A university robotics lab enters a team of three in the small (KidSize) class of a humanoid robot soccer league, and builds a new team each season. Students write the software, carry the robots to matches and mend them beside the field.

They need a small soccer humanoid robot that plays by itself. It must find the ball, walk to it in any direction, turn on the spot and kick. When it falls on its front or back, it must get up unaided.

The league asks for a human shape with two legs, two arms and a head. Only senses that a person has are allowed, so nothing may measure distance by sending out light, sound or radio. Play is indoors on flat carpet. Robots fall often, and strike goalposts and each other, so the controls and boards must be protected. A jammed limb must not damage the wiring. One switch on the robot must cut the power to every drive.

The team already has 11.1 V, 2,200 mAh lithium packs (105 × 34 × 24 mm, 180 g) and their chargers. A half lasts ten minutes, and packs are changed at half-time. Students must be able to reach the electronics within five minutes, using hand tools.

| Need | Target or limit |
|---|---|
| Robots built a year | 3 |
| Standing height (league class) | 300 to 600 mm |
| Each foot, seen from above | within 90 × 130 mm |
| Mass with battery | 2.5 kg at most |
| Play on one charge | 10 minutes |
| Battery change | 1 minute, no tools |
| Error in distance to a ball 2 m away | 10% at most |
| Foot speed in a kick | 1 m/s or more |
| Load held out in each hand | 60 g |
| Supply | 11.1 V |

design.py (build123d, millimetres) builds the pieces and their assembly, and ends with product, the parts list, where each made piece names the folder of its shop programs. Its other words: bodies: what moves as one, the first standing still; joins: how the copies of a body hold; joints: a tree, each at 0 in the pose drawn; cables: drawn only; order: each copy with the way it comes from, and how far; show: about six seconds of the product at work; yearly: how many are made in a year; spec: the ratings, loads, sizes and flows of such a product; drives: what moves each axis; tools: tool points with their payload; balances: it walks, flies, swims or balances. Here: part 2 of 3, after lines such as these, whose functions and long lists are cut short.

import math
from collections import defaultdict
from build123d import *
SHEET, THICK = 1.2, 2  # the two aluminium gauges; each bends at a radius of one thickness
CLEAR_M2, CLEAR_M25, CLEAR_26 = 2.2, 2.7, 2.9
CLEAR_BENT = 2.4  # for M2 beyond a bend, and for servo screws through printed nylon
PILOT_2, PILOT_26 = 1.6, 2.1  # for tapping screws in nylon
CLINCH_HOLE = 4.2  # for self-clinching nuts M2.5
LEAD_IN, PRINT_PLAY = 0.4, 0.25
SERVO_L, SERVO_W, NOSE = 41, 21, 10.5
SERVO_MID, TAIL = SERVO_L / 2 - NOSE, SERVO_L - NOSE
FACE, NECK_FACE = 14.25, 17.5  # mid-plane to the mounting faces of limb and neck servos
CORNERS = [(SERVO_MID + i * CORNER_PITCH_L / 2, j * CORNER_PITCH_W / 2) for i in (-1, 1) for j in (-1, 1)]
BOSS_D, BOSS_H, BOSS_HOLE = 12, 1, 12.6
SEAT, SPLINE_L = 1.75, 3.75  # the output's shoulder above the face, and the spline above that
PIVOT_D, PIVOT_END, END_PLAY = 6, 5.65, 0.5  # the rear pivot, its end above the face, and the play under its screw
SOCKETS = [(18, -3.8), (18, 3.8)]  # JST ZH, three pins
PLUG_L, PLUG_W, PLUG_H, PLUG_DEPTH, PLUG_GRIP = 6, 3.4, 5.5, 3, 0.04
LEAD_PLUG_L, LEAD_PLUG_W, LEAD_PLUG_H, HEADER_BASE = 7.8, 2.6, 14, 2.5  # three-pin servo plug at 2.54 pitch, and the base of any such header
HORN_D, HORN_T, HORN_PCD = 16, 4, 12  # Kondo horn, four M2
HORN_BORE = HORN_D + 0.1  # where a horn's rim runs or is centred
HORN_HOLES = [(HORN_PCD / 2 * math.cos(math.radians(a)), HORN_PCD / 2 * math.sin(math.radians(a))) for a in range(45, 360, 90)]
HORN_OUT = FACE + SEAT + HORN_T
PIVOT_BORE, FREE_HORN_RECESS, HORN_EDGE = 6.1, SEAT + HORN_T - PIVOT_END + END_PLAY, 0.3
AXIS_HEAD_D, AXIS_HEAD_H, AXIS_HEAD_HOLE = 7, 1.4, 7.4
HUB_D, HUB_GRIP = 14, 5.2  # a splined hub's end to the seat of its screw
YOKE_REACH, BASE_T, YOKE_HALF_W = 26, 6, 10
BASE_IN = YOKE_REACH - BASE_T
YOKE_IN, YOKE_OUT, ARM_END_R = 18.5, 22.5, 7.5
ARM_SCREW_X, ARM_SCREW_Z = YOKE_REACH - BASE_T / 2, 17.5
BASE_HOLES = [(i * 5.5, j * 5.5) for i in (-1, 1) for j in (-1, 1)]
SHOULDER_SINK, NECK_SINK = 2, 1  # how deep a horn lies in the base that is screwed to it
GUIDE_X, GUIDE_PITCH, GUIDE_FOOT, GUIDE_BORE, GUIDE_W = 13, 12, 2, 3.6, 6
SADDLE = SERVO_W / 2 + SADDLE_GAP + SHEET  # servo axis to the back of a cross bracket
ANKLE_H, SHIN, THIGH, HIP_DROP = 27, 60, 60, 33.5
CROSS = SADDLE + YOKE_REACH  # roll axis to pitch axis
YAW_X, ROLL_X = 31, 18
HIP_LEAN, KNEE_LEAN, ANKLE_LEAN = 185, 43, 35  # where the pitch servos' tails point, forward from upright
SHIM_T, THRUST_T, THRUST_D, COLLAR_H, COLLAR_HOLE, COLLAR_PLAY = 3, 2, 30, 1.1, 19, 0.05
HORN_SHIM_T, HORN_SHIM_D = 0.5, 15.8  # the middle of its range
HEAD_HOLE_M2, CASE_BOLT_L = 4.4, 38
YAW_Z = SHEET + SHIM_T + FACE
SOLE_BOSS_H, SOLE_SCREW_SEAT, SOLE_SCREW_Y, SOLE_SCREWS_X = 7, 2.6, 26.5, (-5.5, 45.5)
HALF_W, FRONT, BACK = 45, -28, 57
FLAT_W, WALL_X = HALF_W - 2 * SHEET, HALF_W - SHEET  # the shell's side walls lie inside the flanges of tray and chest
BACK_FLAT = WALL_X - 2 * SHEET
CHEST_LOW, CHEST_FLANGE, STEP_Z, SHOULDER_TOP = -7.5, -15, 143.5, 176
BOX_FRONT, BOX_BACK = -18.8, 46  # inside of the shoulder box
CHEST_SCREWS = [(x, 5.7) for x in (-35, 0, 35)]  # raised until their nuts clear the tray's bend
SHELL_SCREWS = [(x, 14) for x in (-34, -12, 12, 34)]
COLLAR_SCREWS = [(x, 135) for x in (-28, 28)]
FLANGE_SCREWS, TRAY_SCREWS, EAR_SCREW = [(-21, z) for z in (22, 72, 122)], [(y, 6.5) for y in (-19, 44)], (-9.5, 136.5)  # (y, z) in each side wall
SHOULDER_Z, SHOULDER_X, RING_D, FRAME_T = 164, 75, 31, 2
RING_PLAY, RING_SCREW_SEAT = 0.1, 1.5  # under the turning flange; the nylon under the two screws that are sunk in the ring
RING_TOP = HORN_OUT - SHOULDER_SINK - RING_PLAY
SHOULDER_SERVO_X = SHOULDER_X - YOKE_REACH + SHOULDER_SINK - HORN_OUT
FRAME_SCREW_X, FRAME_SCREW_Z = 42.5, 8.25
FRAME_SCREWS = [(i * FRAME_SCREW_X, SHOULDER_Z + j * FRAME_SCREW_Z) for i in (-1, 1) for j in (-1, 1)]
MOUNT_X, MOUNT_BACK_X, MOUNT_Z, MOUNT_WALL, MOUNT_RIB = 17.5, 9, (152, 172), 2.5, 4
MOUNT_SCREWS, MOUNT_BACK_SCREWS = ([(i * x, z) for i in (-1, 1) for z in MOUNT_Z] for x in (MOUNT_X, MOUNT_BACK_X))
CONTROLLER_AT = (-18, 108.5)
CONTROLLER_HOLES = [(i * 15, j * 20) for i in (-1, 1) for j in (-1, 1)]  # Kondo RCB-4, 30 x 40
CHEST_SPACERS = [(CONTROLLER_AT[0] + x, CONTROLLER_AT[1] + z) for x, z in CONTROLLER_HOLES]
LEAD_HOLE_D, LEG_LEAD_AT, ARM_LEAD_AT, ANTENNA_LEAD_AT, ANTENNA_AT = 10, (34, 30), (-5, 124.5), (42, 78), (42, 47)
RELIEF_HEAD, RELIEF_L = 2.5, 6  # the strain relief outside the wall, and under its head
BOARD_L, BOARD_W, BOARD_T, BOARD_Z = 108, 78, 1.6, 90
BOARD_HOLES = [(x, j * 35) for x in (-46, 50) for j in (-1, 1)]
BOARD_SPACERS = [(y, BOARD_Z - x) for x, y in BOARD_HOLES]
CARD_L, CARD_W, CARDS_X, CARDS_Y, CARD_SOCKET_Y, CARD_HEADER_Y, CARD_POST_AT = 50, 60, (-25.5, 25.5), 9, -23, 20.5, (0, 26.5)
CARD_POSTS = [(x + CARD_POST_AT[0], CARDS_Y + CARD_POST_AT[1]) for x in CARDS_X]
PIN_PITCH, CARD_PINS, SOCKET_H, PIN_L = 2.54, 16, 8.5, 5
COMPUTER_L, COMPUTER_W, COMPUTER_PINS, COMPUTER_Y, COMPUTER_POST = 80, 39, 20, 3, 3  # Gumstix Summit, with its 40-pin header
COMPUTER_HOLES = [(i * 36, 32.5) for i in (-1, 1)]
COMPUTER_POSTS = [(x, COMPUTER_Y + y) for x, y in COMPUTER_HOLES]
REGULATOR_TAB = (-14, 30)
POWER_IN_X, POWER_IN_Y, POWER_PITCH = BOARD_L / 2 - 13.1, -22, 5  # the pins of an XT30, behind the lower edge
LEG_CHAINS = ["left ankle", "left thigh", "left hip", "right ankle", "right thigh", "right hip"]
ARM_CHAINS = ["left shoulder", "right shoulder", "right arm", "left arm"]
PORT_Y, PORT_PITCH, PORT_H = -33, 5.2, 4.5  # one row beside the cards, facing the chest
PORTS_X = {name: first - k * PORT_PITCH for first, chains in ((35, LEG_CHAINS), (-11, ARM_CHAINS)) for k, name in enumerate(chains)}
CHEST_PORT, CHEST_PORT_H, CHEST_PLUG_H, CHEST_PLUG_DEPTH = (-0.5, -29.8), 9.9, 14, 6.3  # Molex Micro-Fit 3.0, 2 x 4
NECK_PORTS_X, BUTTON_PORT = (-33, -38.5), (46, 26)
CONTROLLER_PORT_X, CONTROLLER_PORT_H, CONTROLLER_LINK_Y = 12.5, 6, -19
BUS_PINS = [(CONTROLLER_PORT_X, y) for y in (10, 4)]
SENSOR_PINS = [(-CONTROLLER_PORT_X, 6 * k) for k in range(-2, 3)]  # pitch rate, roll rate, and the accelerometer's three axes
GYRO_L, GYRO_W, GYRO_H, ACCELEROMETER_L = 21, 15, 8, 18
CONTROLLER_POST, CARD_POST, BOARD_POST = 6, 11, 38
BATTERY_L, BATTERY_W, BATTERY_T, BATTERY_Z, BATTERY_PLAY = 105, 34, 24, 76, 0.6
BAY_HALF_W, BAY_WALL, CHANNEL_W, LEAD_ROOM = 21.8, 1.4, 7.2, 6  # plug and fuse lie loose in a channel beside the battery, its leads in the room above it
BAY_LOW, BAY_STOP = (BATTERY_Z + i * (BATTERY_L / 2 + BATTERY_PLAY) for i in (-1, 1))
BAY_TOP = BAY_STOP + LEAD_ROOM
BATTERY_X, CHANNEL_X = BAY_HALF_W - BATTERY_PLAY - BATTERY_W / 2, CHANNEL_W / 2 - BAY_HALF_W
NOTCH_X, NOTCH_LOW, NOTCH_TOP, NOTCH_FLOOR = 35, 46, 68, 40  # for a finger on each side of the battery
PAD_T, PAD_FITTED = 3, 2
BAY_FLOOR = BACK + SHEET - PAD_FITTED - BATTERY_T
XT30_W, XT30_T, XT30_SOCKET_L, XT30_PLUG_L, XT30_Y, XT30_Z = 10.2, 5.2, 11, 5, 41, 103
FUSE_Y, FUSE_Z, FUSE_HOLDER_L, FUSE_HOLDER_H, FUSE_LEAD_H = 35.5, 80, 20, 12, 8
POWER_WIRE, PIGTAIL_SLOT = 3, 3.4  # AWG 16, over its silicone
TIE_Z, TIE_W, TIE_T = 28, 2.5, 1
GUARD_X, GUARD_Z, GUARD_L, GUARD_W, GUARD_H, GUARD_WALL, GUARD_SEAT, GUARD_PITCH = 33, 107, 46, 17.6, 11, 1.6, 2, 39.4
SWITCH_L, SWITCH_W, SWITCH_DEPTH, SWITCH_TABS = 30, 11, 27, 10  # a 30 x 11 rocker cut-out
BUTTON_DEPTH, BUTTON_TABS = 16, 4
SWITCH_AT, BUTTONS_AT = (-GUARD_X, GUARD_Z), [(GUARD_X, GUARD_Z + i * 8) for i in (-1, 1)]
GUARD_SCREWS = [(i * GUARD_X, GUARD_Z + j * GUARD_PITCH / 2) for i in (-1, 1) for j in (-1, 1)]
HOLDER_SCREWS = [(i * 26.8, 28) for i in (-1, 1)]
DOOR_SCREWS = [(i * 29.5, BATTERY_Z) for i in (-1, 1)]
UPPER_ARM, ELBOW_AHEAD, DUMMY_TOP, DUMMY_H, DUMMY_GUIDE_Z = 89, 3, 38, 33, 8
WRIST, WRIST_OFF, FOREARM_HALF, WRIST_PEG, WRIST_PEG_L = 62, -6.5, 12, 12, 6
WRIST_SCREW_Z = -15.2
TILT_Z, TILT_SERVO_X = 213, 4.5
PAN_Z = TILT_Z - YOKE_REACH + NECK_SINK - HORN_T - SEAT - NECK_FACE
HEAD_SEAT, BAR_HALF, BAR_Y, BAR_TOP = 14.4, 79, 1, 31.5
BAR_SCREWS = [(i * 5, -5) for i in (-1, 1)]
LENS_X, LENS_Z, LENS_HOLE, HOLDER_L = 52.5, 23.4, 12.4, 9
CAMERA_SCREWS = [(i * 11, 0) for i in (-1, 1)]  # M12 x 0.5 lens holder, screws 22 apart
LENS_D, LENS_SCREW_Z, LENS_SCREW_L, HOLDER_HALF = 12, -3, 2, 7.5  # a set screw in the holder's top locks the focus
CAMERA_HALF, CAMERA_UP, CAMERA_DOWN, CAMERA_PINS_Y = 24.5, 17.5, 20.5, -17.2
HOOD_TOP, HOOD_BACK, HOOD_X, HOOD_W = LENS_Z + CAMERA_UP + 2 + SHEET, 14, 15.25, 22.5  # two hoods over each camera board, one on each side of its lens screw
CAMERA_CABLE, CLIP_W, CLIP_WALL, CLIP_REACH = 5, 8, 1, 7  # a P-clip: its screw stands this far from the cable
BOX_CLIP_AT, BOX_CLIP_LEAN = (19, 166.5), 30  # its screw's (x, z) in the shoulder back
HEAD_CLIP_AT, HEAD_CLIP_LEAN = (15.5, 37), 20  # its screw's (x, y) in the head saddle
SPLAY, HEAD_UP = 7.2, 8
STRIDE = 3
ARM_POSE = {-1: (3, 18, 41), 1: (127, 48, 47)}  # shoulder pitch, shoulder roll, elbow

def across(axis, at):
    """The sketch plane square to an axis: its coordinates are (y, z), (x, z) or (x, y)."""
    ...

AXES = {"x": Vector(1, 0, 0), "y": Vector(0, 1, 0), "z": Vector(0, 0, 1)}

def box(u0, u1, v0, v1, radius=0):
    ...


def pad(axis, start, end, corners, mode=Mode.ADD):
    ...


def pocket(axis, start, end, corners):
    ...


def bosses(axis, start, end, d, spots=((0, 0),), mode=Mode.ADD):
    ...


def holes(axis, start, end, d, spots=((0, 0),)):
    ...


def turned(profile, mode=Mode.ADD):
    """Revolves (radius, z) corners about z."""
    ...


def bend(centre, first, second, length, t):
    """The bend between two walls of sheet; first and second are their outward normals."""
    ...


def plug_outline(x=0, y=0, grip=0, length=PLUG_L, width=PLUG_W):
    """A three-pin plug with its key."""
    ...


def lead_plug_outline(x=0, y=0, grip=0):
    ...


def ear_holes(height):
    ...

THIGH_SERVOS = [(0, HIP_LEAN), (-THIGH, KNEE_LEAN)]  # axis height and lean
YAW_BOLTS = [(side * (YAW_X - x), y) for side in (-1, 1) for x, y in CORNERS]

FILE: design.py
def make_battery_door():
    """z = 0 is its inside, y = 0 the height of its screws."""
    w, ear = BAY_HALF_W + 2, NOTCH_X + 2
    with BuildPart() as door:
        pad("z", 0, SHEET, box(-w, w, BAY_LOW - 2 - BATTERY_Z, BAY_TOP + 1 - BATTERY_Z, 3))
        pad("z", 0, SHEET, box(-ear, ear, NOTCH_LOW - 2 - BATTERY_Z, 6, 3))
        holes("z", 0, SHEET, CLEAR_26, [(x, 0) for x, _ in DOOR_SCREWS])
    return door.part


def make_battery_pad():
    """The door squeezes it by a third."""
    return cased(28, 40, PAD_T, 3)


def make_shoulder_frame():
    """Lies on the pitch servo's face. Its ring is the shoulder's bearing: the horn runs in the bore, the base's flange on the face."""
    half, face, z = SHOULDER_TOP - SHOULDER_Z, FACE + FRAME_T, FRAME_SCREW_X - SHOULDER_SERVO_X
    screws, bore = [(j * FRAME_SCREW_Z, z) for j in (-1, 1)], HORN_BORE / 2
    with BuildPart() as frame:
        pad("z", FACE, face, box(BOX_FRONT, BOX_BACK, -half, half))
        turned([(0, FACE), (RING_D / 2, FACE), (RING_D / 2, RING_TOP, 0.5), (0, RING_TOP)])
        for end, inner in ((BOX_FRONT, -NOSE - 0.3), (BOX_BACK, BOX_BACK - 8)):
            pad("x", end, inner, box(-half, half, z - 3, FACE))
            holes("x", end, end + math.copysign(6, -end), PILOT_2, screws)
        turned([(0, FACE), (bore, FACE), (bore, RING_TOP - HORN_EDGE), (bore + HORN_EDGE, RING_TOP), (0, RING_TOP)], Mode.SUBTRACT)
        holes("z", FACE, face, CLEAR_BENT, CORNERS)
        holes("z", FACE + RING_SCREW_SEAT, RING_TOP, HEAD_HOLE_M2, CORNERS[:2])
        pocket("z", face - 1, face, box(17.5, 25, -8, 8, 1.5))
    return frame.part


def make_neck_mount():
    """A deep sleeve between the walls of the shoulder box. It holds the pan servo on all four sides, so that the floor takes no bending when the robot falls."""
    seat, top = PAN_Z - NECK_FACE, SHOULDER_TOP
    low, half, nose, tail = seat - FRAME_T, SERVO_W / 2 + PRINT_PLAY, -NOSE - PRINT_PLAY, TAIL + PRINT_PLAY
    rib, outer, plug_y = seat - MOUNT_RIB, half + MOUNT_WALL, SOCKETS[0][0]
    with BuildPart() as mount:
        pad("z", low, top, box(-outer, outer, BOX_FRONT, BOX_BACK))
        pad("y", BOX_FRONT, nose - PRINT_PLAY, box(-MOUNT_X - 3.5, MOUNT_X + 3.5, low, top, 2))
        for y, _ in CORNERS[::2]:  # a rib under each pair of screws
            pad("z", rib, low, box(-outer, outer, y - 3, y + 3))
        pocket("z", seat, top, box(-half, half, nose, tail, 1.5))
        with BuildSketch(Plane.XY.offset(top)) as mouth:
            with Locations((0, SERVO_MID)):
                RectangleRounded(2 * (half + LEAD_IN), tail - nose + 2 * LEAD_IN, 1.5 + LEAD_IN)
        extrude(mouth.sketch, -LEAD_IN, taper=45, mode=Mode.SUBTRACT)
        pocket("z", rib, top, box(-5.5, 5.5, BOX_FRONT + MOUNT_WALL, nose + 1, 1))  # for the neck servos' leads
        pocket("z", low, top, box(-6, 6, tail + 4, BOX_BACK - MOUNT_WALL, 2))
        holes("x", -outer, outer, PIVOT_D + 1, [(0, SHOULDER_Z)])  # for the shoulder servos' pivots
        pocket("x", -outer, outer, box(plug_y - 4, plug_y + 4, seat + 5, SHOULDER_Z - 1, 3))  # and for their leads
        holes("y", BOX_FRONT, BOX_FRONT + 6, PILOT_2, MOUNT_SCREWS)
        holes("y", BOX_BACK - 6, BOX_BACK, PILOT_2, MOUNT_BACK_SCREWS)
        holes("z", rib, seat, BOSS_HOLE)
        holes("z", rib, seat, CLEAR_BENT, [(y, x) for x, y in CORNERS])
    return mount.part


# ---------------------------------------------------------------- head
def make_head_bar():
    y, z = BAR_Y - SHEET, HEAD_SEAT + 2 * SHEET
    with BuildPart() as bar:
        pad("z", HEAD_SEAT, HEAD_SEAT + SHEET, [(-BAR_HALF, y), (-BAR_HALF, -9, 1), (BAR_HALF, -9, 1), (BAR_HALF, y)])
        bend((0, y, z), (0, 0, -1), (0, 1, 0), 2 * BAR_HALF, SHEET)
        pad("y", BAR_Y, BAR_Y + SHEET, [(-BAR_HALF, z), (BAR_HALF, z), (BAR_HALF, BAR_TOP, 1), (-BAR_HALF, BAR_TOP, 1)])
        half, fold_y, fold_z = HOOD_W / 2, BAR_Y + 2 * SHEET, HOOD_TOP - 2 * SHEET
        for x in [i * LENS_X + j * HOOD_X for i in (-1, 1) for j in (-1, 1)]:  # hoods, folded back over the camera boards
            pad("y", BAR_Y, BAR_Y + SHEET, box(x - half, x + half, BAR_TOP - 2, fold_z))
            bend((x, fold_y, fold_z), (0, -1, 0), (0, 0, 1), HOOD_W, SHEET)
            pad("z", HOOD_TOP - SHEET, HOOD_TOP, [(x - half, fold_y), (x + half, fold_y), (x + half, HOOD_BACK, 1), (x - half, HOOD_BACK, 1)])
        holes("z", HEAD_SEAT, HEAD_SEAT + SHEET, CLEAR_M25, BAR_SCREWS)
        for x in (-LENS_X, LENS_X):
            holes("y", BAR_Y, BAR_Y + SHEET, LENS_HOLE, [(x, LENS_Z)])
            holes("y", BAR_Y, BAR_Y + SHEET, CLEAR_M2, [(x + u, LENS_Z) for u, _ in CAMERA_SCREWS])
    return bar.part


def make_camera():
    """Sensor board with its lens holder; z = 0 is the holder's front."""
    front, back = -HOLDER_L, -HOLDER_L - BOARD_T
    with BuildPart() as camera:
        pad("z", back, front, box(-CAMERA_HALF, CAMERA_HALF, -CAMERA_DOWN, CAMERA_UP, 0.5))
        pad("z", front, 0, box(-HOLDER_HALF, HOLDER_HALF, -HOLDER_HALF, HOLDER_HALF, 1.5))
        pad("z", front, 0, box(-13.5, 13.5, -2.5, 2.5, 2))
        pad("z", front, front + 1, box(-14, 14, 9.5, 16.5))
        for x in (-19, -13, 13, 19):
            pad("z", front, front + 1.2, box(x - 1.6, x + 1.6, -11.5, -9))
        pad("z", back - HEADER_BASE, back, header_box(CARD_PINS, CAMERA_PINS_Y))
        pad("z", back - HEADER_BASE - PIN_L, back, pin_rows(CAMERA_PINS_Y, PLUG_GRIP))
        holes("z", -7, 0, LENS_D)
        holes("y", 0, HOLDER_HALF, 2, [(0, LENS_SCREW_Z)])
        holes("z", -6, 0, 2, CAMERA_SCREWS)
        holes("z", back, front, 4, [(i * 18, 14.5) for i in (-1, 1)])
        holes("z", back, front, 2.6, [(i * 22, 12.5) for i in (-1, 1)])
    return camera.part


def make_camera_header():
    half = CARD_PINS * PIN_PITCH / 2
    with BuildPart() as header:
        pad("z", 0, 0.4, box(-half, half, -PIN_PITCH, PIN_PITCH))
        with BuildSketch(Plane.XY.offset(0.4)):
            with GridLocations(PIN_PITCH, PIN_PITCH, CARD_PINS, 2):
                Rectangle(1.5, 1.7)
        extrude(amount=1)
    return header.part


def make_lens():
    with BuildPart() as lens:
        turned([(0, -6), (6, -6), (6, 1.8), (7, 1.8), (7, 7, 0.5), (5.5, 7), (4, 5), (2, 5.8), (0, 6)])
    return lens.part


# ---------------------------------------------------------------- electrics
def make_motherboard():
    with BuildPart() as board:
        with BuildSketch():
            Rectangle(BOARD_L, BOARD_W)
            with Locations(*BOARD_HOLES, *CARD_POSTS):
                Circle(CLEAR_M25 / 2, mode=Mode.SUBTRACT)
            with Locations(*COMPUTER_POSTS):
                Circle(CLEAR_M2 / 2, mode=Mode.SUBTRACT)
            with Locations(REGULATOR_TAB):  # TO-220 tab
                Circle(3.5 / 2, mode=Mode.SUBTRACT)
            with Locations(*[(POWER_IN_X, POWER_IN_Y + j * POWER_PITCH / 2) for j in (-1, 1)]):
                Circle(2.7 / 2, mode=Mode.SUBTRACT)
        extrude(amount=BOARD_T)
    return board.part


def header_box(pins, y=0):
    return box(-pins * PIN_PITCH / 2, pins * PIN_PITCH / 2, y - PIN_PITCH, y + PIN_PITCH)


def pin_rows(y=0, grip=0):
    """Both rows of a card's pins as one blade."""
    return box(-19.4, 19.4, y - 1.6 - grip / 2, y + 1.6 + grip / 2)


def make_card_socket():
    with BuildPart() as socket:
        pad("z", 0, SOCKET_H, header_box(CARD_PINS))
        pocket("z", SOCKET_H - PIN_L, SOCKET_H, pin_rows())
    return socket.part


def make_camera_plug():
    with BuildPart() as plug:
        pad("z", 0, LEAD_PLUG_H, header_box(CARD_PINS))
        pocket("z", 0, PIN_L, pin_rows())
    return plug.part


def make_port(length=PLUG_L):
    with BuildPart() as port:
        pad("z", 0, PORT_H, box(-length / 2 - 0.6, length / 2 + 1.2, -2.3, 2.3))
        pocket("z", PORT_H - PLUG_DEPTH, PORT_H, plug_outline(length=length))
    return port.part


def chest_nose(grip=0):
    """The eight keyed sleeves as one block."""
    a, b = 5.8, 2.7 + grip / 2
    return [(-a, -b), (a, -b), (a, b - 1), (a - 1, b), (1 - a, b), (-a, b - 1)]


def make_chest_port():
    with BuildPart() as port:
        pad("z", 0, CHEST_PORT_H, box(-6.9, 6.9, -3.4, 3.4))
        pad("z", 0, 3, box(-8.1, 8.1, -3.4, 4))
        pad("x", -0.7, 0.7, [(-3.4, 6.5), (-4.8, 6.5), (-4.8, 7.5), (-3.4, CHEST_PORT_H)])  # the latch's catch
        pocket("z", CHEST_PORT_H - CHEST_PLUG_DEPTH, CHEST_PORT_H, chest_nose())
    return port.part


def make_chest_plug():
    """z = 0 lies on the port. The latch is drawn without its hook."""
    top = CHEST_PLUG_H - CHEST_PLUG_DEPTH
    with BuildPart() as plug:
        pad("z", 0, top, box(-6.4, 6.4, -3.4, 3.4))
        pad("z", -CHEST_PLUG_DEPTH, 0, chest_nose(PLUG_GRIP))
        pad("x", -1.7, 1.7, [(-3.4, 1.5), (-5, 1.5), (-5, -4.5), (-6, -4.5), (-6, top), (-5, top), (-5, 3), (-3.4, 3)])
    return plug.part


def make_neck_port():
    with BuildPart() as port:
        pad("z", 0, SOCKET_H, box(-4.8, 5.4, -2.3, 2.3))
        pocket("z", HEADER_BASE, SOCKET_H, lead_plug_outline())
    return port.part


def make_vision_card():
    """z = 0 is the card's underside."""
    with BuildPart() as card:
        pad("z", 0, BOARD_T, box(-CARD_L / 2, CARD_L / 2, -CARD_W / 2, CARD_W / 2, 1))
        pad("z", SOCKET_H - CARD_POST, 0, header_box(CARD_PINS, CARD_SOCKET_Y))
        pad("z", SOCKET_H - CARD_POST - PIN_L, 0, pin_rows(CARD_SOCKET_Y, PLUG_GRIP))
        for x0, x1, y0, y1, h in [(-8, 9, -12, 5, 1.6), (-21, 2, 7, 17, 1.2), (5, 14, 9, 17, 2), (-21, -14, -4, 3, 3), (-21, -16, -13, -8, 1.6), (18, 23, -8, 16, 3)]:
            pad("z", BOARD_T, BOARD_T + h, box(x0, x1, y0, y1))  # processor, memory, flash, coil, regulator, test header
        pad("z", BOARD_T, BOARD_T + HEADER_BASE, header_box(CARD_PINS, CARD_HEADER_Y))  # for the camera
        pad("z", BOARD_T, BOARD_T + HEADER_BASE + PIN_L, pin_rows(CARD_HEADER_Y, PLUG_GRIP))
        holes("z", 0, BOARD_T, CLEAR_M25, [CARD_POST_AT])
    return card.part


def make_computer():
    """The 58 x 17 module on its maker's expansion board; z = 0 is the foot of that board's header."""
    top, edge = COMPUTER_POST + BOARD_T, COMPUTER_W - 3
    with BuildPart() as computer:
        pad("z", 0, COMPUTER_POST, header_box(COMPUTER_PINS))
        pad("z", COMPUTER_POST, top, box(-COMPUTER_L / 2, COMPUTER_L / 2, edge - COMPUTER_W, edge, 2))
        for x in (-20, 20):
            pad("z", top, top + 1.5, box(x - 8, x + 8, 15, 19))  # 70-pin connectors
        pad("z", top + 1.5, top + 2.5, box(-29, 29, 8.5, 25.5))
        pad("z", top + 2.5, top + 4, box(-6, 6, 11, 23))
        pad("z", top + 2.5, top + 4, box(14, 26, 11, 23))
        for x in (-14, 0, 14):
            pad("z", top, top + 4, box(x - 3.9, x + 3.9, edge - 9, edge))  # USB: host, console, on-the-go
        pad("z", top, top + 6, box(-COMPUTER_L / 2, -30, 8, 23))  # video
        pad("z", top, top + 5, box(30, COMPUTER_L / 2, 8, 23))  # sound
        holes("z", COMPUTER_POST, top, CLEAR_M2, COMPUTER_HOLES)
    return computer.part


def make_controller():
    with BuildPart() as controller:
        pad("z", 0, BOARD_T, box(-17.5, 17.5, -22.5, 22.5, 1))
        pad("z", BOARD_T, BOARD_T + 1.5, box(-5, 5, -5, 5))
        for x in (-CONTROLLER_PORT_X, CONTROLLER_PORT_X):
            pad("z", BOARD_T, BOARD_T + CONTROLLER_PORT_H, box(x - 5, x + 5, -15, 15))  # sensor ports, servo ports
        for x, y in BUS_PINS + SENSOR_PINS:
            pocket("z", BOARD_T + HEADER_BASE, BOARD_T + CONTROLLER_PORT_H, lead_plug_outline(x, y))
        pad("z", BOARD_T, BOARD_T + 8, box(-4.5, 4.5, 14, 21))  # supply
        with Locations((0, CONTROLLER_LINK_Y, BOARD_T)):  # serial port
            add(make_port())
        holes("z", 0, BOARD_T, CLEAR_M25, CONTROLLER_HOLES)
    return controller.part


def cased(length, width, height, radius):
    with BuildPart() as unit:
        with BuildSketch():
            RectangleRounded(length, width, radius)
        extrude(amount=height)
    return unit.part


def make_battery():
    return cased(BATTERY_W, BATTERY_L, BATTERY_T, 2)


def xt30_nose(grip=0):
    return box(-1.9 - grip / 2, 1.9 + grip / 2, -4.4, 4.4, 1)


def make_battery_socket():
    with BuildPart() as socket:
        pad("z", 0, XT30_SOCKET_L, box(-XT30_T / 2, XT30_T / 2, -XT30_W / 2, XT30_W / 2, 0.5))
        pocket("z", XT30_SOCKET_L - 5, XT30_SOCKET_L, xt30_nose())
    return socket.part


def make_battery_plug():
    with BuildPart() as plug:
        pad("z", 0, XT30_PLUG_L, box(-XT30_T / 2, XT30_T / 2, -XT30_W / 2, XT30_W / 2, 0.5))
        pad("z", -5, 0, xt30_nose(PLUG_GRIP))
    return plug.part


def fuse_blades(start, end, grip, mode):
    """ISO 8820-3 mini fuse: blades 2.8 x 0.8, 8.1 apart."""
    for y in (-4.05, 4.05):
        pad("z", start, end, box(-0.4 - grip / 2, 0.4 + grip / 2, y - 1.4, y + 1.4), mode)


def make_fuse_holder():
    with BuildPart() as holder:
        pad("z", 0, FUSE_HOLDER_H, box(-3.2, 3.2, -FUSE_HOLDER_L / 2, FUSE_HOLDER_L / 2, 1))
        fuse_blades(FUSE_HOLDER_H - 8, FUSE_HOLDER_H, 0, Mode.SUBTRACT)
    return holder.part


def make_fuse():
    with BuildPart() as fuse:
        pad("z", 0, 8.8, box(-1.9, 1.9, -5.45, 5.45, 0.5))
        fuse_blades(-7.5, 0, PLUG_GRIP, Mode.ADD)
    return fuse.part


def make_gyro():
    """It senses the rate about z, square to its large face."""
    return cased(GYRO_L, GYRO_W, GYRO_H, 1)


def make_accelerometer():
    return cased(ACCELEROMETER_L, 16, 5, 1)


def make_antenna():
    return cased(10, 36, 1, 1)


def make_grommet():
    """z = 0 is the middle of the sheet."""
    groove, lip, bore = LEAD_HOLE_D / 2, LEAD_HOLE_D / 2 + 1.5, 3.5
    half = [(bore, SHEET / 2 + 1.4, 0.6), (lip, SHEET / 2 + 1.4, 1), (lip, SHEET / 2), (groove, SHEET / 2)]
    with BuildPart() as grommet:
        turned(half + [(r, -z, *radius) for r, z, *radius in reversed(half)])
    return grommet.part


def make_strain_relief():
    """z = 0 is the outside of the wall. Its two halves close on the lead's sleeve as they are pressed into the hole; drawn as one."""
    r = LEAD_HOLE_D / 2
    with BuildPart() as relief:
        turned([(1.5, RELIEF_HEAD, 0.8), (r + 1, RELIEF_HEAD, 1), (r + 1, 0), (r, 0), (r, -SHEET), (r + 0.4, -SHEET), (r - 0.6, -RELIEF_L), (r - 1.4, -RELIEF_L), (r - 0.9, 0), (3, 0), (3, -RELIEF_L), (1.5, -RELIEF_L, 0.5)])
        pocket("z", -RELIEF_L, 0, box(-r - 1, r + 1, 3.2, r + 1))  # two springy barbs are left
        pocket("z", -RELIEF_L, 0, box(-r - 1, r + 1, -r - 1, -3.2))
    return relief.part


def make_cable_clip():
    """As it sits, closed on its cable, which runs along x; z is its screw."""
    r = CAMERA_CABLE / 2 + CLIP_WALL
    with BuildPart() as clip:
        bosses("x", -CLIP_W / 2, CLIP_W / 2, 2 * r, [(CLIP_REACH, r)])
        pad("z", 0, 2 * CLIP_WALL, [(-CLIP_W / 2, -3.5, 3), (CLIP_W / 2, -3.5, 3), (CLIP_W / 2, CLIP_REACH), (-CLIP_W / 2, CLIP_REACH)])
        holes("x", -CLIP_W / 2, CLIP_W / 2, CAMERA_CABLE, [(CLIP_REACH, r)])
        holes("z", 0, 2 * CLIP_WALL, CLEAR_M25)
    return clip.part


def make_cable_tie():
    """Drawn tight round the two wires of the pigtail and the floor's bridge; y = 0 is the floor."""
    r, top = POWER_WIRE / 2, 2 * POWER_WIRE
    with BuildPart() as tie:
        pad("z", -TIE_W / 2, TIE_W / 2, box(-r - TIE_T, r + TIE_T, -BAY_WALL - TIE_T, top + TIE_T, 1))
        pad("z", -2.2, 2.2, box(-2.2, 2.2, top, top + 4, 0.5))
        pocket("z", -2.2, 2.2, [(-r, -BAY_WALL), (r, -BAY_WALL), (r, top, 1.4), (-r, top, 1.4)])
    return tie.part


def make_switch():
    half, w = SWITCH_L / 2 - 0.1, SWITCH_W / 2 - 0.1
    with BuildPart() as switch:
        pad("z", -18, 0, box(-half, half, -w, w))
        pad("z", 0, 2, box(-16, 16, -6.9, 6.9, 1))
        pad("y", -4.5, 4.5, [(-12.5, 2), (12.5, 2), (12.5, 7), (0, 3.5), (-12.5, 3)])
        for x in (-SWITCH_TABS / 2, SWITCH_TABS / 2):
            pad("z", -SWITCH_DEPTH, -18, box(x - 0.4, x + 0.4, -3.15, 3.15))  # 6.3 mm tabs
    return switch.part


def make_button():
    with BuildPart() as button:
        turned([(0, -11), (4.75, -11), (4.75, -SHEET), (3.5, -SHEET), (3.5, 3), (2, 3), (2, 8, 0.5), (0, 8)])
        for x in (-BUTTON_TABS / 2, BUTTON_TABS / 2):
            pad("z", -BUTTON_DEPTH, -11, box(x - 1, x + 1, -0.3, 0.3))
    return button.part


# ---------------------------------------------------------------- fasteners
def pan_screw(d, length, head_d, head_h, point):
    with BuildPart() as screw:
        tip = 0.2 if point > d / 2 else d / 2 - point
        turned([(0, -length), (tip, -length), (d / 2, point - length), (d / 2, 0), (head_d / 2, 0), (head_d / 2, 0.5 * head_h), (0.33 * head_d, head_h), (0, head_h)])
        with BuildSketch(Plane.XY.offset(head_h)):
            Rectangle(1.1 * d, 0.25 * d)
            Rectangle(0.25 * d, 1.1 * d)
        extrude(amount=-0.6 * head_h, mode=Mode.SUBTRACT)
    return screw.part


def machine_screw(d, length):
    return pan_screw(d, length, 2 * d, {2: 1.6, 2.5: 2.1}[d], 0.12 * d)


def tapping_screw(d, length):
    return pan_screw(d, length, 1.9 * d, 0.83 * d, 0.8 * d)


def make_axis_screw():
    return pan_screw(3, 6, AXIS_HEAD_D, AXIS_HEAD_H, 0.36)


def make_side_screw():
    return pan_screw(2.5, 4, 5, 1, 0.3)


def make_lens_screw():
    with BuildPart() as screw:
        turned([(0, -LENS_SCREW_L), (0.75, -LENS_SCREW_L), (1, 0.25 - LENS_SCREW_L), (1, 0), (0, 0)])
        with BuildSketch():
            RegularPolygon(0.9 / 2, 6, major_radius=False)
        extrude(amount=-0.8, mode=Mode.SUBTRACT)
    return screw.part


def make_thumb_screw():
    with BuildPart() as screw:
        turned([(0, -4), (0.95, -4), (1.25, -3.7), (1.25, 0), (2.5, 0), (2.5, 3), (5, 3), (5, 5.5, 0.5), (0, 5.5)])
    return screw.part


def hexagon(flats, length, d):
    with BuildPart() as part:
        with BuildSketch():
            RegularPolygon(flats / 2, 6, major_radius=False)
            Circle(d / 2, mode=Mode.SUBTRACT)
        extrude(amount=length)
    return part.part


def lock_nut(flats, d):
    with BuildPart() as nut:
        add(hexagon(flats, 0.8 * d, d))
        turned([(d / 2, 0.8 * d), (0.47 * flats, 0.8 * d), (0.4 * flats, 1.1 * d), (d / 2, 1.1 * d)])
    return nut.part


def washer(bore, d, t):
    with BuildPart() as ring:
        turned(box(bore / 2, d / 2, 0, t))
    return ring.part

def make_clinch_nut():
    with BuildPart() as nut:
        turned([(1.25, -0.9), (CLINCH_HOLE / 2, -0.9), (CLINCH_HOLE / 2, 0), (3.15, 0), (3.15, 1.5), (1.25, 1.5)])
    return nut.part


# ---------------------------------------------------------------- links and joints
X, Y, Z = AXES.values()
LEG_DROP = (2 * CROSS + (THIGH + SHIN) * math.cos(math.radians(STRIDE))) * math.cos(math.radians(SPLAY))
TORSO = Pos(0, 0, ANKLE_H + LEG_DROP + HIP_DROP)
SIDES = {-1: "right", 1: "left"}
LIMB_TORQUE, NECK_TORQUE, SERVO_SPEED = 1.37, 0.98, 429

links, joints, drives = {"torso": TORSO}, [], []
places, bodies, joins, order = defaultdict(list), {"torso": []}, [], []
cases, sockets, cables = {}, {}, []


def at(origin, x, z):
    return Plane(origin, x_dir=x, z_dir=z).location


def point(frame, xyz=(0, 0, 0)):
    return [round(v, 4) for v in (frame * Pos(*xyz)).position]


def way(frame, xyz=Z):
    return [round(v, 6) for v in (frame * Pos(*xyz)).position - frame.position]


def hinge(name, on, moves, offset, axis, posed, low, high):
    """Adds the link that a joint moves; low and high count from standing straight."""
    pivot = links[on] * Pos(*offset)
    links[moves], bodies[moves] = pivot * Location((0, 0, 0), tuple(axis), posed), []
    joints.append({"name": name, "type": "hinge", "on": on, "moves": moves, "at": point(pivot), "axis": way(pivot, axis), "range": [low - posed, high - posed]})


hinge("neck pan", "torso", "neck", (0, 0, TILT_Z), Z, 0, -90, 90)
hinge("neck tilt", "neck", "head", (0, 0, 0), -X, HEAD_UP, -70, 30)
for s, side in SIDES.items():
    pitch, roll, elbow = ARM_POSE[s]
    hinge(f"{side} shoulder pitch", "torso", f"{side} shoulder", (s * SHOULDER_X, 0, SHOULDER_Z), -X, pitch, -135, 135)
    hinge(f"{side} shoulder roll", f"{side} shoulder", f"{side} upper arm", (0, 0, 0), -s * Y, roll, 0, 170)
    hinge(f"{side} elbow", f"{side} upper arm", f"{side} forearm", (0, -ELBOW_AHEAD, -UPPER_ARM), -X, elbow, 0, 120)
    hinge(f"{side} hip yaw", "torso", f"{side} hip bracket", (s * YAW_X, 0, 0), s * Z, 0, -15, 45)
    hinge(f"{side} hip roll", f"{side} hip bracket", f"{side} hip", (s * (ROLL_X - YAW_X), 0, -HIP_DROP), -s * Y, SPLAY, -15, 45)
    hinge(f"{side} hip pitch", f"{side} hip", f"{side} thigh", (s * SERVO_MID, 0, -CROSS), -X, s * STRIDE, -40, 115)
    hinge(f"{side} knee", f"{side} thigh", f"{side} shin", (0, 0, -THIGH), X, 0, 0, 130)
    hinge(f"{side} ankle pitch", f"{side} shin", f"{side} ankle", (0, 0, -SHIN), -X, -s * STRIDE, -70, 70)
    hinge(f"{side} ankle roll", f"{side} ankle", f"{side} foot", (-s * SERVO_MID, 0, -CROSS), s * Y, SPLAY, -30, 30)


# ---------------------------------------------------------------- placing, in the order of assembly
def place(piece, body, frame):
    places[piece].append(frame)
    bodies[body].append(f"{piece}-{len(places[piece])}")
    return bodies[body][-1]


def put(steps, copies, frame, direction=Z, travel=30):
    """One step: the copies come in from a direction of the frame."""
    steps.append({"put": copies, "from": way(frame, direction), "travel": travel} if steps else {"put": copies})


def fit(steps, piece, body, frame, direction=Z, travel=30):
    copy = place(piece, body, frame)
    put(steps, [copy], frame, direction, travel)
    return copy


def fasten(steps, piece, body, face, spots=((0, 0),), travel=12):
    """Screws, nuts or spacers on a face whose z points at the driver."""
    copies = [place(piece, body, face * Pos(u, v, 0)) for u, v in spots]
    put(steps, copies, face, Z, travel)
    return copies


def group(name, steps, frame, direction, travel, into=order):
    order.append({"group": name, "steps": steps})
    put(into, [f"@{name}"], frame, direction, travel)


FLIP = Rot(180, 0, 0)  # looks at a servo, yoke or horn from its free side


def servo(steps, joint, body, frame, out_body, out_frame, direction, travel=50):
    """A servo's case on one link and its output on the other."""
    neck = joint.startswith("neck")
    kind, face, torque = ("Neck servo", NECK_FACE, NECK_TORQUE) if neck else ("Servo", FACE, LIMB_TORQUE)
    pair = [place(kind, body, frame), place(f"{kind} output", out_body, out_frame * Pos(0, 0, face))]
    put(steps, pair, frame, direction, travel)
    drives.append({"joint": joint, "by": pair, "rated": round(torque / 2, 2), "peak": torque, "speed": SERVO_SPEED})  # no continuous torque is published: half of stall
    cases[joint] = (body, frame, pair[0])


def plugs(steps, joint, used=(0, 1)):
    body, frame, case = cases[joint]
    pair = [place("Plug", body, frame * Pos(*SOCKETS[k], PLUG_DEPTH - PLUG_H - FACE)) for k in used]
    put(steps, pair, frame, -Z, 8)
    joins.extend([copy, case, "press"] for copy in pair)


def case_screws(steps, body, frame, spots, z=FACE + SHEET):
    """The same corner holes, on both faces of a servo."""
    fasten(steps, "Screw M2x5", body, frame * Pos(0, 0, z), spots)
    fasten(steps, "Screw M2x5", body, frame * FLIP * Pos(0, 0, z), [(x, -y) for x, y in spots])


def ear_screws(steps, body, bracket, height=SADDLE, out=FACE + SHEET):
    for turn in (0, 180):
        fasten(steps, "Screw M2x5", body, bracket * Rot(0, 0, turn) * across("y", -out).location, ear_holes(height))


def spline_arm(steps, body, yoke, wider=0):
    fit(steps, "Spline arm", body, yoke * Pos(0, 0, wider))


def horn_base(piece, body, yoke, z=0):
    """A yoke's base, screwed to the horn behind it."""
    face = yoke * at((BASE_IN, 0, z), Y, -X)
    fit(order, piece, body, yoke, -X)
    fasten(order, "Screw M2x8", body, face, HORN_HOLES)


def mate(steps, piece, frame, socket, body="torso", travel=10):
    """A plug goes into its socket."""
    copy = fit(steps, piece, body, frame, travel=travel)
    joins.append([copy, socket, "press"])
    return copy


def clinch(steps, body, sheet, face, spots):
    joins.extend([nut, sheet, "press"] for nut in fasten(steps, "Clinch nut", body, face, spots, 5))


def free_arm(steps, body, yoke, servo_body, wider=0, guide=True):
    """Closes a yoke round its servo, and draws all four screws."""
    for frame in (yoke * Pos(0, 0, wider), yoke * FLIP * Pos(0, 0, wider)):
        free = frame.z_axis.direction.dot(yoke.z_axis.direction) < 0
        if free:
            fit(steps, "Free arm", body, frame, travel=15)
        fasten(steps, "Tapping screw 2.6x8", body, frame * Pos(ARM_SCREW_X, 0, ARM_SCREW_Z))
        fasten(steps, "Axis screw", servo_body if free else body, frame * Pos(0, 0, FACE + (PIVOT_END if free else SEAT + HUB_GRIP)))
    if guide:
        cable_guide(steps, body, frame * Pos(GUIDE_X, 0, YOKE_OUT))


def cable_guide(steps, body, frame):
    fit(steps, "Cable guide", body, frame, travel=10)
    fasten(steps, "Tapping screw 2x6", body, frame * Pos(0, GUIDE_PITCH / 2, GUIDE_FOOT))


def leg_yoke(steps, body, yoke, servo_body):
    spline_arm(steps, body, yoke)
    fit(steps, "Yoke base", body, yoke, -Z, 45)
    free_arm(steps, body, yoke, servo_body)


def cross_bracket(steps, body, frame):
    fit(steps, "Cross bracket", body, frame)
    fasten(steps, "Tapping screw 2x6", body, frame * Pos(0, 0, SHEET), BASE_HOLES)


def horns(steps, body, axis):
    fit(steps, "Horn", body, axis * Pos(0, 0, FACE + SEAT))
    fit(steps, "Free horn", body, axis * FLIP * Pos(0, 0, FACE + SEAT))


def horn_screws(steps, body, axis, t, servo_body=None):
    screw = "Screw M2x6" if t >= THICK else "Screw M2x5"
    fasten(steps, screw, body, axis * Pos(0, 0, HORN_OUT + t), HORN_HOLES)
    fasten(steps, "Axis screw", body, axis * Pos(0, 0, HORN_OUT))
    if servo_body:
        fasten(steps, screw, body, axis * FLIP * Pos(0, 0, HORN_OUT + t), HORN_HOLES)
        fasten(steps, "Axis screw", servo_body, axis * FLIP * Pos(0, 0, FACE + PIVOT_END))


def from_front(y):
    return TORSO * across("y", y).location


def from_back(y):
    """Its coordinates are (-x, z)."""
    return TORSO * at((0, y, 0), -X, Y)


def from_side(s, x):
    """Looks along -s * X; its coordinates are (s * y, z)."""
    return TORSO * at((x, 0, 0), s * Y, s * X)


def mirrored(spots, s=-1):
    return [(s * u, v) for u, v in spots]


def side_nuts(steps, sheet, x, spots):
    for s in SIDES:
        clinch(steps, "torso", sheet, from_side(-s, s * x), mirrored(spots, -s))


def side_screws(x, spots):
    for s in SIDES:
        fasten(order, "Side screw", "torso", from_side(s, s * x), mirrored(spots, s))


def build_pelvis():
    tray = fit(order, "Tray", "torso", TORSO)
    clinch(order, "torso", tray, from_back(FRONT + SHEET), CHEST_SCREWS)
    clinch(order, "torso", tray, from_front(BACK - SHEET), SHELL_SCREWS)
    for s in SIDES:
        joins.append([fit(order, "Grommet", "torso", TORSO * Pos(s * LEG_LEAD_AT[0], LEG_LEAD_AT[1], SHEET / 2)), tray, "snap"])
    fit(order, "Yaw shim", "torso", TORSO * Pos(0, 0, SHEET))
    for s, side in SIDES.items():
        frame = TORSO * at((s * YAW_X, 0, YAW_Z), -s * X, -Z)
        servo(order, f"{side} hip yaw", "torso", frame, f"{side} hip bracket", frame, -Z)
        plugs(order, f"{side} hip yaw")
    fasten(order, "Case bolt", "torso", TORSO * FLIP, YAW_BOLTS, 40)
    for s, side in SIDES.items():  # washer and horn centre each servo before its nuts are drawn tight
        fit(order, "Thrust washer", "torso", TORSO * at((s * YAW_X, 0, -THRUST_T), -s * X, Z), -Z)
        fit(order, "Horn", f"{side} hip bracket", cases[f"{side} hip yaw"][1] * Pos(0, 0, FACE + SEAT))
    for bolts in (YAW_BOLTS[:4], YAW_BOLTS[4:]):
        fasten(order, "Washer M2", "torso", TORSO * Pos(0, 0, YAW_Z + FACE), bolts)
        fasten(order, "Lock nut M2", "torso", TORSO * Pos(0, 0, YAW_Z + FACE + 0.3), bolts)
    for s, side in SIDES.items():
        body, axis = f"{side} hip bracket", cases[f"{side} hip yaw"][1]
        fit(order, "Horn shim", body, axis * Pos(0, 0, HORN_OUT))
        fit(order, "Hip bracket", body, links[body] * at((0, 0, 0), s * X, Z), -Z)
        horn_screws(order, body, axis, THICK + HORN_SHIM_T)


def build_leg(s, side):
    bracket, hip, thigh, shin, ankle, foot = (f"{side} {link}" for link in ("hip bracket", "hip", "thigh", "shin", "ankle", "foot"))
    inward, steps = -s * X, []
    tail = lambda lean: Vector(0, -math.sin(math.radians(lean)), math.cos(math.radians(lean)))
    hip_yoke = links[hip] * at((s * SERVO_MID, 0, -CROSS), Z, inward)
    knee_yoke, ankle_yoke = (links[body] * at((0, 0, 0), -Z, inward) for body in (shin, ankle))
    plate = lambda x: links[thigh] * across("x", x - SHEET / 2).location

    fit(steps, "Thigh plate", thigh, plate(-s * (FACE + SHEET / 2)))
    frames = [links[thigh] * at((0, 0, z), tail(lean), inward) for z, lean in THIGH_SERVOS]
    servo(steps, f"{side} hip pitch", thigh, frames[0], hip, hip_yoke, -Z)
    servo(steps, f"{side} knee", thigh, frames[1], shin, knee_yoke, -Z)
    fit(steps, "Thigh plate", thigh, plate(s * (FACE + SHEET / 2)), s * Z)
    for frame, joint, used in zip(frames, ("hip pitch", "knee"), ((0, 1), (int(s < 0),))):
        case_screws(steps, thigh, frame, CORNERS)
        plugs(steps, f"{side} {joint}", used)

    leg_yoke(steps, shin, knee_yoke, thigh)
    fit(steps, "Shin bracket", shin, links[shin], -Z)
    fasten(steps, "Tapping screw 2x6", shin, links[shin] * FLIP * Pos(0, 0, YOKE_REACH + SHEET), BASE_HOLES)
    frame = links[shin] * at((0, 0, -SHIN), tail(ANKLE_LEAN), inward)
    servo(steps, f"{side} ankle pitch", shin, frame, ankle, ankle_yoke, -X)
    case_screws(steps, shin, frame, CORNERS)
    plugs(steps, f"{side} ankle pitch")

    roll_axes = {}
    for joint, body, yoke, inner, outer, up in (("hip roll", hip, hip_yoke, thigh, bracket, 1), ("ankle roll", ankle, ankle_yoke, shin, foot, -1)):
        leg_yoke(steps, body, yoke, inner)
        seat = yoke * at((YOKE_REACH, 0, 0), Z, X)
        cross_bracket(steps, body, seat)
        frame = links[body] * at((0, 0, 0) if up > 0 else (-s * SERVO_MID, 0, -CROSS), s * X, -Y)
        roll_axes[joint] = links[outer] * at((s * (ROLL_X - YAW_X), 0, -HIP_DROP) if up > 0 else (0, 0, 0), X, -Y)
        servo(steps, f"{side} {joint}", body, frame, outer, roll_axes[joint], up * s * Y)
        ear_screws(steps, body, seat)
        plugs(steps, f"{side} {joint}", (int(up * s < 0),))  # the socket that stays clear of the bracket
        horns(steps, outer, roll_axes[joint])
    group(f"{side} leg", steps, TORSO, -Z, 40)
    horn_screws(order, bracket, roll_axes["hip roll"], THICK, hip)

    steps, frame = [], links[foot] * at((0, 0, 0), s * X, Z)
    fit(steps, "Sole", foot, frame * Pos(0, 0, -ANKLE_H))
    fit(steps, "Foot plate A" if s > 0 else "Foot plate B", foot, frame)
    fit(steps, "Heel plate B" if s > 0 else "Heel plate A", foot, frame)
    bolts, flange = [(x, j * SOLE_SCREW_Y) for x in SOLE_SCREWS_X for j in (-1, 1)], frame * Pos(0, 0, SOLE_BOSS_H + SHEET - ANKLE_H)
    fasten(steps, "Screw M2.5x10", foot, frame * Pos(0, 0, SOLE_SCREW_SEAT - ANKLE_H) * FLIP, bolts)
    fasten(steps, "Washer M2.5", foot, flange, bolts)
    fasten(steps, "Lock nut M2.5", foot, flange * Pos(0, 0, 0.5), bolts)
    group(f"{side} foot", steps, frame, -Z, 40)
    horn_screws(order, foot, roll_axes["ankle roll"], SHEET, ankle)


BOARD = TORSO * at((0, BACK - BOARD_POST, BOARD_Z), -Z, -Y)
BOARD_BACK = BOARD * Rot(0, 180, 0)
CARDS = [BOARD * Pos(x, CARDS_Y, BOARD_T + CARD_POST) for x in CARDS_X]
PORTS = {name: BOARD * Pos(x, PORT_Y, BOARD_T) * Rot(0, 0, 90) for name, x in PORTS_X.items()}
BUTTON_SOCKET = BOARD_BACK * Pos(-BUTTON_PORT[0], BUTTON_PORT[1], 0) * Rot(0, 0, 90)
CHEST_SOCKET = BOARD * Pos(*CHEST_PORT, BOARD_T) * Rot(0, 0, 90)
NECK_PORTS = [BOARD * Pos(x, PORT_Y, BOARD_T) * Rot(0, 0, 90) for x in NECK_PORTS_X]
INLET = BOARD * at((BOARD_L / 2 - XT30_SOCKET_L, POWER_IN_Y, -XT30_T / 2), -Z, X)
XT30 = TORSO * Pos(CHANNEL_X, XT30_Y, XT30_Z)
FUSE_HOLDER = from_back(FUSE_Y) * Pos(-CHANNEL_X, FUSE_Z, 0)
IN_PORT, ON_HEADER = Pos(0, 0, PORT_H - PLUG_DEPTH), Pos(0, 0, HEADER_BASE)


def plug_in(chains):
    for name in chains:
        mate(order, "Chain plug", PORTS[name] * IN_PORT, sockets[name])


def cable_clip(steps, body, frame):
    """Its screw comes through the sheet that it lies on."""
    fit(steps, "Cable clip", body, frame, travel=10)
    fasten(steps, "Screw M2.5x8", body, frame * FLIP * Pos(0, 0, SHEET))
    fasten(steps, "Lock nut M2.5", body, frame * Pos(0, 0, 2 * CLIP_WALL), travel=6)


def build_holder():
    """The finished harness is laid into the open slot and tied; fuse holder and socket hang on its free end."""
    steps = []
    holder = fit(steps, "Battery holder", "torso", TORSO)
    sockets["fuse"], sockets["battery"] = fit(steps, "Fuse holder", "torso", FUSE_HOLDER), fit(steps, "Battery socket", "torso", XT30, Y)
    joins.append([place("Cable tie", "torso", TORSO * Pos(CHANNEL_X, BAY_FLOOR, TIE_Z)), holder, "tie"])
    steps.append({"put": [joins[-1][0]], "in_place": "tied"})
    return steps


def build_shell():
    steps, outside = [], from_back(BACK + SHEET)
    shell = sockets["shell"] = fit(steps, "Shell", "torso", TORSO)
    clinch(steps, "torso", shell, from_front(BACK), COLLAR_SCREWS + DOOR_SCREWS)
    side_nuts(steps, shell, WALL_X - SHEET, FLANGE_SCREWS + TRAY_SCREWS)
    joins.append([fit(steps, "Grommet", "torso", from_side(1, WALL_X - SHEET / 2) * Pos(*ANTENNA_LEAD_AT, 0)), shell, "snap"])
    joins.append([fit(steps, "Antenna", "torso", from_side(1, WALL_X) * Pos(*ANTENNA_AT, 0)), shell, "glue"])
    joins.append([fit(steps, "Switch", "torso", outside * Pos(-SWITCH_AT[0], SWITCH_AT[1], 0) * Rot(0, 0, 90), travel=40), shell, "snap"])
    put(steps, [place("Button", "torso", outside * Pos(-x, z, 0)) for x, z in BUTTONS_AT], outside, -Z, 100)
    fasten(steps, "Button nut", "torso", outside, mirrored(BUTTONS_AT))
    group("battery holder", build_holder(), TORSO, -Y, 100, steps)
    fasten(steps, "Tapping screw 2x6", "torso", outside, HOLDER_SCREWS)
    fasten(steps, "Guard", "torso", outside, [(i * GUARD_X, GUARD_Z) for i in (-1, 1)])
    fasten(steps, "Tapping screw 2x8", "torso", outside * Pos(0, 0, GUARD_SEAT), GUARD_SCREWS, 20)
    fasten(steps, "Board spacer", "torso", from_front(BACK), BOARD_SPACERS, 100)
    fasten(steps, "Screw M2.5x5", "torso", outside, BOARD_SPACERS)
    group("boards", build_boards(), BOARD, Z, 70, steps)
    fasten(steps, "Screw M2.5x5", "torso", BOARD * Pos(0, 0, BOARD_T), BOARD_HOLES)
    mate(steps, "Battery plug", INLET * Pos(0, 0, XT30_SOCKET_L), sockets["inlet"], travel=40)  # from below, where the shell is still open
    for k, card in enumerate(CARDS):
        fitted = mate(steps, "Vision card", card, sockets["cards"][k], travel=60)
        fasten(steps, "Screw M2.5x5", "torso", card * Pos(*CARD_POST_AT, BOARD_T))
        mate(steps, "Camera plug", card * Pos(0, CARD_HEADER_Y, BOARD_T) * ON_HEADER, fitted, travel=40)
    group("shell", steps, TORSO, Z, 50)
    fasten(order, "Screw M2.5x4", "torso", outside, SHELL_SCREWS)
    side_screws(HALF_W, TRAY_SCREWS)
    plug_in(LEG_CHAINS)


def build_boards():
    steps = []
    board = fit(steps, "Motherboard", "torso", BOARD)
    sockets["cards"] = fasten(steps, "Card socket", "torso", BOARD * Pos(0, CARDS_Y + CARD_SOCKET_Y, BOARD_T), [(x, 0) for x in CARDS_X])
    sockets["neck"] = [fit(steps, "Neck port", "torso", frame) for frame in NECK_PORTS]
    sockets["inlet"] = fit(steps, "Supply socket", "torso", INLET, X)
    sockets.update({name: fit(steps, "Chain port", "torso", frame) for name, frame in PORTS.items()})
    sockets["chest"], sockets["buttons"] = fit(steps, "Chest port", "torso", CHEST_SOCKET), fit(steps, "Port", "torso", BUTTON_SOCKET)
    fasten(steps, "Card spacer", "torso", BOARD * Pos(0, 0, BOARD_T), CARD_POSTS)
    fasten(steps, "Screw M2.5x5", "torso", BOARD_BACK, CARD_POSTS)
    fasten(steps, "Screw M2x10", "torso", BOARD * Pos(0, 0, BOARD_T), COMPUTER_POSTS)
    fasten(steps, "Computer spacer", "torso", BOARD_BACK, COMPUTER_POSTS)
    computer = fit(steps, "Computer", "torso", BOARD_BACK * Pos(0, COMPUTER_Y, 0))
    fasten(steps, "Lock nut M2", "torso", BOARD_BACK * Pos(0, 0, COMPUTER_POST + BOARD_T), COMPUTER_POSTS)
    joins.extend([part, board, "solder"] for part in (*sockets["cards"], *sockets["neck"], *(sockets[name] for name in ("inlet", *PORTS, "chest", "buttons")), computer))
    mate(steps, "Plug", BUTTON_SOCKET * IN_PORT, sockets["buttons"])
    return steps


BOX_CLIPS = {s: from_front(BOX_BACK) * Pos(s * BOX_CLIP_AT[0], BOX_CLIP_AT[1], 0) * Rot(0, 0, s * (BOX_CLIP_LEAN - 90)) for s in SIDES}
HEAD_CLIPS = {s: links["head"] * at((s * HEAD_CLIP_AT[0], HEAD_CLIP_AT[1], HEAD_SEAT - SHEET), -X, -Z) * Rot(0, 0, s * HEAD_CLIP_LEAN) for s in SIDES}


def build_shoulder_box():
    steps = []
    front = fit(steps, "Shoulder front", "torso", TORSO)
    side_nuts(steps, front, BACK_FLAT, [EAR_SCREW])
    fit(steps, "Neck mount", "torso", TORSO, Y)
    for s, side in SIDES.items():
        shoulder, frame = f"{side} shoulder", TORSO * at((s * SHOULDER_SERVO_X, 0, SHOULDER_Z), Y, s * X)
        output = links[shoulder] * at((s * (SHOULDER_SERVO_X - SHOULDER_X), 0, 0), Y, s * X)
        unit = []
        fit(unit, "Shoulder frame", "torso", frame)
        servo(unit, f"{side} shoulder pitch", "torso", frame, shoulder, output, -Z)
        fit(unit, "Horn", shoulder, output * Pos(0, 0, FACE + SEAT))  # it centres the ring before the frame's screws are drawn tight
        fasten(unit, "Axis screw", shoulder, output * Pos(0, 0, HORN_OUT))
        fasten(unit, "Screw M2x5", "torso", frame * Pos(0, 0, FACE + RING_SCREW_SEAT), CORNERS[:2])
        fasten(unit, "Screw M2x6", "torso", frame * Pos(0, 0, FACE + FRAME_T), CORNERS[2:])
        plugs(unit, f"{side} shoulder pitch", (int(s < 0),))
        group(shoulder, unit, frame, Z, 40, steps)
    fasten(steps, "Tapping screw 2x6", "torso", from_front(BOX_FRONT - SHEET), FRAME_SCREWS + MOUNT_SCREWS)
    frame = TORSO * at((0, 0, PAN_Z), Y, Z)
    servo(steps, "neck pan", "torso", frame, "neck", frame, Z)
    fasten(steps, "Screw M2x8", "torso", frame * FLIP * Pos(0, 0, NECK_FACE + MOUNT_RIB), CORNERS)
    fit(steps, "Horn", "neck", frame * Pos(0, 0, NECK_FACE + SEAT))
    fasten(steps, "Axis screw", "neck", frame * Pos(0, 0, NECK_FACE + SEAT + HORN_T))
    group("shoulder box", steps, TORSO, Z, 40)
    side_screws(WALL_X, [EAR_SCREW])
    steps = []
    fit(steps, "Shoulder back", "torso", TORSO)
    for frame in BOX_CLIPS.values():  # round the camera cables, which are laid up behind the shoulder servos
        cable_clip(steps, "torso", frame)
    group("shoulder back", steps, TORSO, Y, 30)
    fasten(order, "Tapping screw 2x6", "torso", from_back(BOX_BACK + SHEET), FRAME_SCREWS + MOUNT_BACK_SCREWS)
    fasten(order, "Screw M2.5x4", "torso", from_back(BACK + 2 * SHEET), COLLAR_SCREWS)


CONTROLLER = from_back(FRONT + CONTROLLER_POST) * Pos(-CONTROLLER_AT[0], CONTROLLER_AT[1], 0)
CONTROLLER_LINK = CONTROLLER * Pos(0, CONTROLLER_LINK_Y, BOARD_T)
SENSORS = [("Gyro", TORSO * at((2, FRONT + GYRO_W / 2, 68), Z, X)),  # on its edge, facing sideways: the pitch rate
           ("Gyro", TORSO * at((19, FRONT, 86), Z, Y)),  # flat, facing fore and aft: the roll rate
           ("Accelerometer", TORSO * at((17, FRONT, 114.5), -X, Y))]


def build_chest():
    """The last wall: all sockets are plugged through the open front. The chest has one latched plug of its own kind, on a loop that lets it lie aside."""
    joins.append([fit(order, "Strain relief", "torso", from_side(1, WALL_X) * Pos(*ARM_LEAD_AT, 0), travel=12), sockets["shell"], "snap"])
    plug_in(ARM_CHAINS)
    mate(order, "Chest plug", CHEST_SOCKET * Pos(0, 0, CHEST_PORT_H), sockets["chest"], travel=50)
    for frame, socket in zip(NECK_PORTS, sockets["neck"]):
        mate(order, "Lead plug", frame * ON_HEADER, socket)
    steps = []
    chest = fit(steps, "Chest", "torso", TORSO)
    fasten(steps, "Controller spacer", "torso", from_back(FRONT), mirrored(CHEST_SPACERS))
    fasten(steps, "Screw M2.5x4", "torso", from_front(FRONT - SHEET), CHEST_SPACERS)
    controller = fit(steps, "Controller", "torso", CONTROLLER)
    fasten(steps, "Screw M2.5x4", "torso", CONTROLLER * Pos(0, 0, BOARD_T), CONTROLLER_HOLES)
    for piece, frame in SENSORS:
        joins.append([place(piece, "torso", frame), chest, "glue"])
        put(steps, [joins[-1][0]], TORSO, Y)
    for x, y in BUS_PINS + SENSOR_PINS:
        mate(steps, "Lead plug", CONTROLLER * Pos(x, y, BOARD_T) * ON_HEADER, controller)
    mate(steps, "Plug", CONTROLLER_LINK * IN_PORT, controller)
    group("chest", steps, TORSO, -Y, 40)
    fasten(order, "Screw M2.5x4", "torso", from_front(FRONT - SHEET), CHEST_SCREWS)
    side_screws(HALF_W, FLANGE_SCREWS)


def build_battery():
    hatch = from_back(BACK + SHEET) * Pos(0, BATTERY_Z, 0)
    mate(order, "Fuse", FUSE_HOLDER * Pos(0, 0, FUSE_HOLDER_H), sockets["fuse"], travel=30)
    plug = mate(order, "Battery plug", XT30 * Pos(0, 0, XT30_SOCKET_L), sockets["battery"])
    order[-1] = {"put": [plug], "path": [[0, 0, 7], [0, 40, 0]]}
    fit(order, "Battery", "torso", from_back(BAY_FLOOR) * Pos(-BATTERY_X, BATTERY_Z, 0), Z, 40)
    steps = []
    door = fit(steps, "Battery door", "torso", hatch)
    joins.append([fit(steps, "Battery pad", "torso", hatch * Pos(-BATTERY_X, 0, -PAD_T), -Z), door, "glue"])
    group("door", steps, hatch, Z, 30)
    fasten(order, "Thumb screw", "torso", from_back(BACK + 2 * SHEET), DOOR_SCREWS)


def build_arm(s, side):
    shoulder, upper, fore = (f"{side} {link}" for link in ("shoulder", "upper arm", "forearm"))
    steps, inward = [], -s * X
    roll_yoke, elbow_yoke = links[shoulder] * at((0, 0, 0), inward, -Y), links[fore] * at((0, 0, 0), -Z, inward)
    top = links[upper] * Pos(0, 0, -DUMMY_TOP)
    fit(steps, "Dummy servo", upper, top)
    fit(steps, "Arm bracket", upper, top)
    fasten(steps, "Tapping screw 2x6", upper, top * Pos(0, 0, SHEET), BASE_HOLES)
    cable_guide(steps, upper, top * at((s * SERVO_W / 2, 0, -DUMMY_GUIDE_Z), Z, s * X))
    seat = links[upper] * at((0, SERVO_MID - ELBOW_AHEAD, SADDLE - UPPER_ARM), Y, -Z)
    cross_bracket(steps, upper, seat)
    servo(steps, f"{side} elbow", upper, links[upper] * at((0, -ELBOW_AHEAD, -UPPER_ARM), Y, inward), fore, elbow_yoke, s * Y)
    ear_screws(steps, upper, seat)
    plugs(steps, f"{side} elbow", (int(s > 0),))
    frame = links[upper] * at((0, 0, 0), -Z, -Y)
    servo(steps, f"{side} shoulder roll", upper, frame, shoulder, roll_yoke, -X)
    case_screws(steps, upper, frame, CORNERS[2:])
    plugs(steps, f"{side} shoulder roll")
    spline_arm(steps, fore, elbow_yoke)
    fit(steps, "Forearm", fore, elbow_yoke, -Z, 50)
    free_arm(steps, fore, elbow_yoke, upper, guide=False)
    fit(steps, f"{side.capitalize()} hand", fore, elbow_yoke, X)
    fasten(steps, "Tapping screw 2x8", fore, elbow_yoke * Pos(WRIST - WRIST_PEG_L / 2, 0, WRIST_SCREW_Z) * FLIP)

    fit(order, "Horn shim", shoulder, roll_yoke * at((YOKE_REACH - SHOULDER_SINK, 0, 0), Y, -X))
    horn_base("Shoulder base", shoulder, roll_yoke)
    spline_arm(order, shoulder, roll_yoke)
    group(f"{side} arm", steps, roll_yoke, -Z, 60)
    free_arm(order, shoulder, roll_yoke, upper)


CAMERAS = [links["head"] * at((x, BAR_Y + SHEET, LENS_Z), X, -Y) for x in (-LENS_X, LENS_X)]
CAMERA_PINS = Pos(0, CAMERA_PINS_Y, -HOLDER_L - BOARD_T) * FLIP
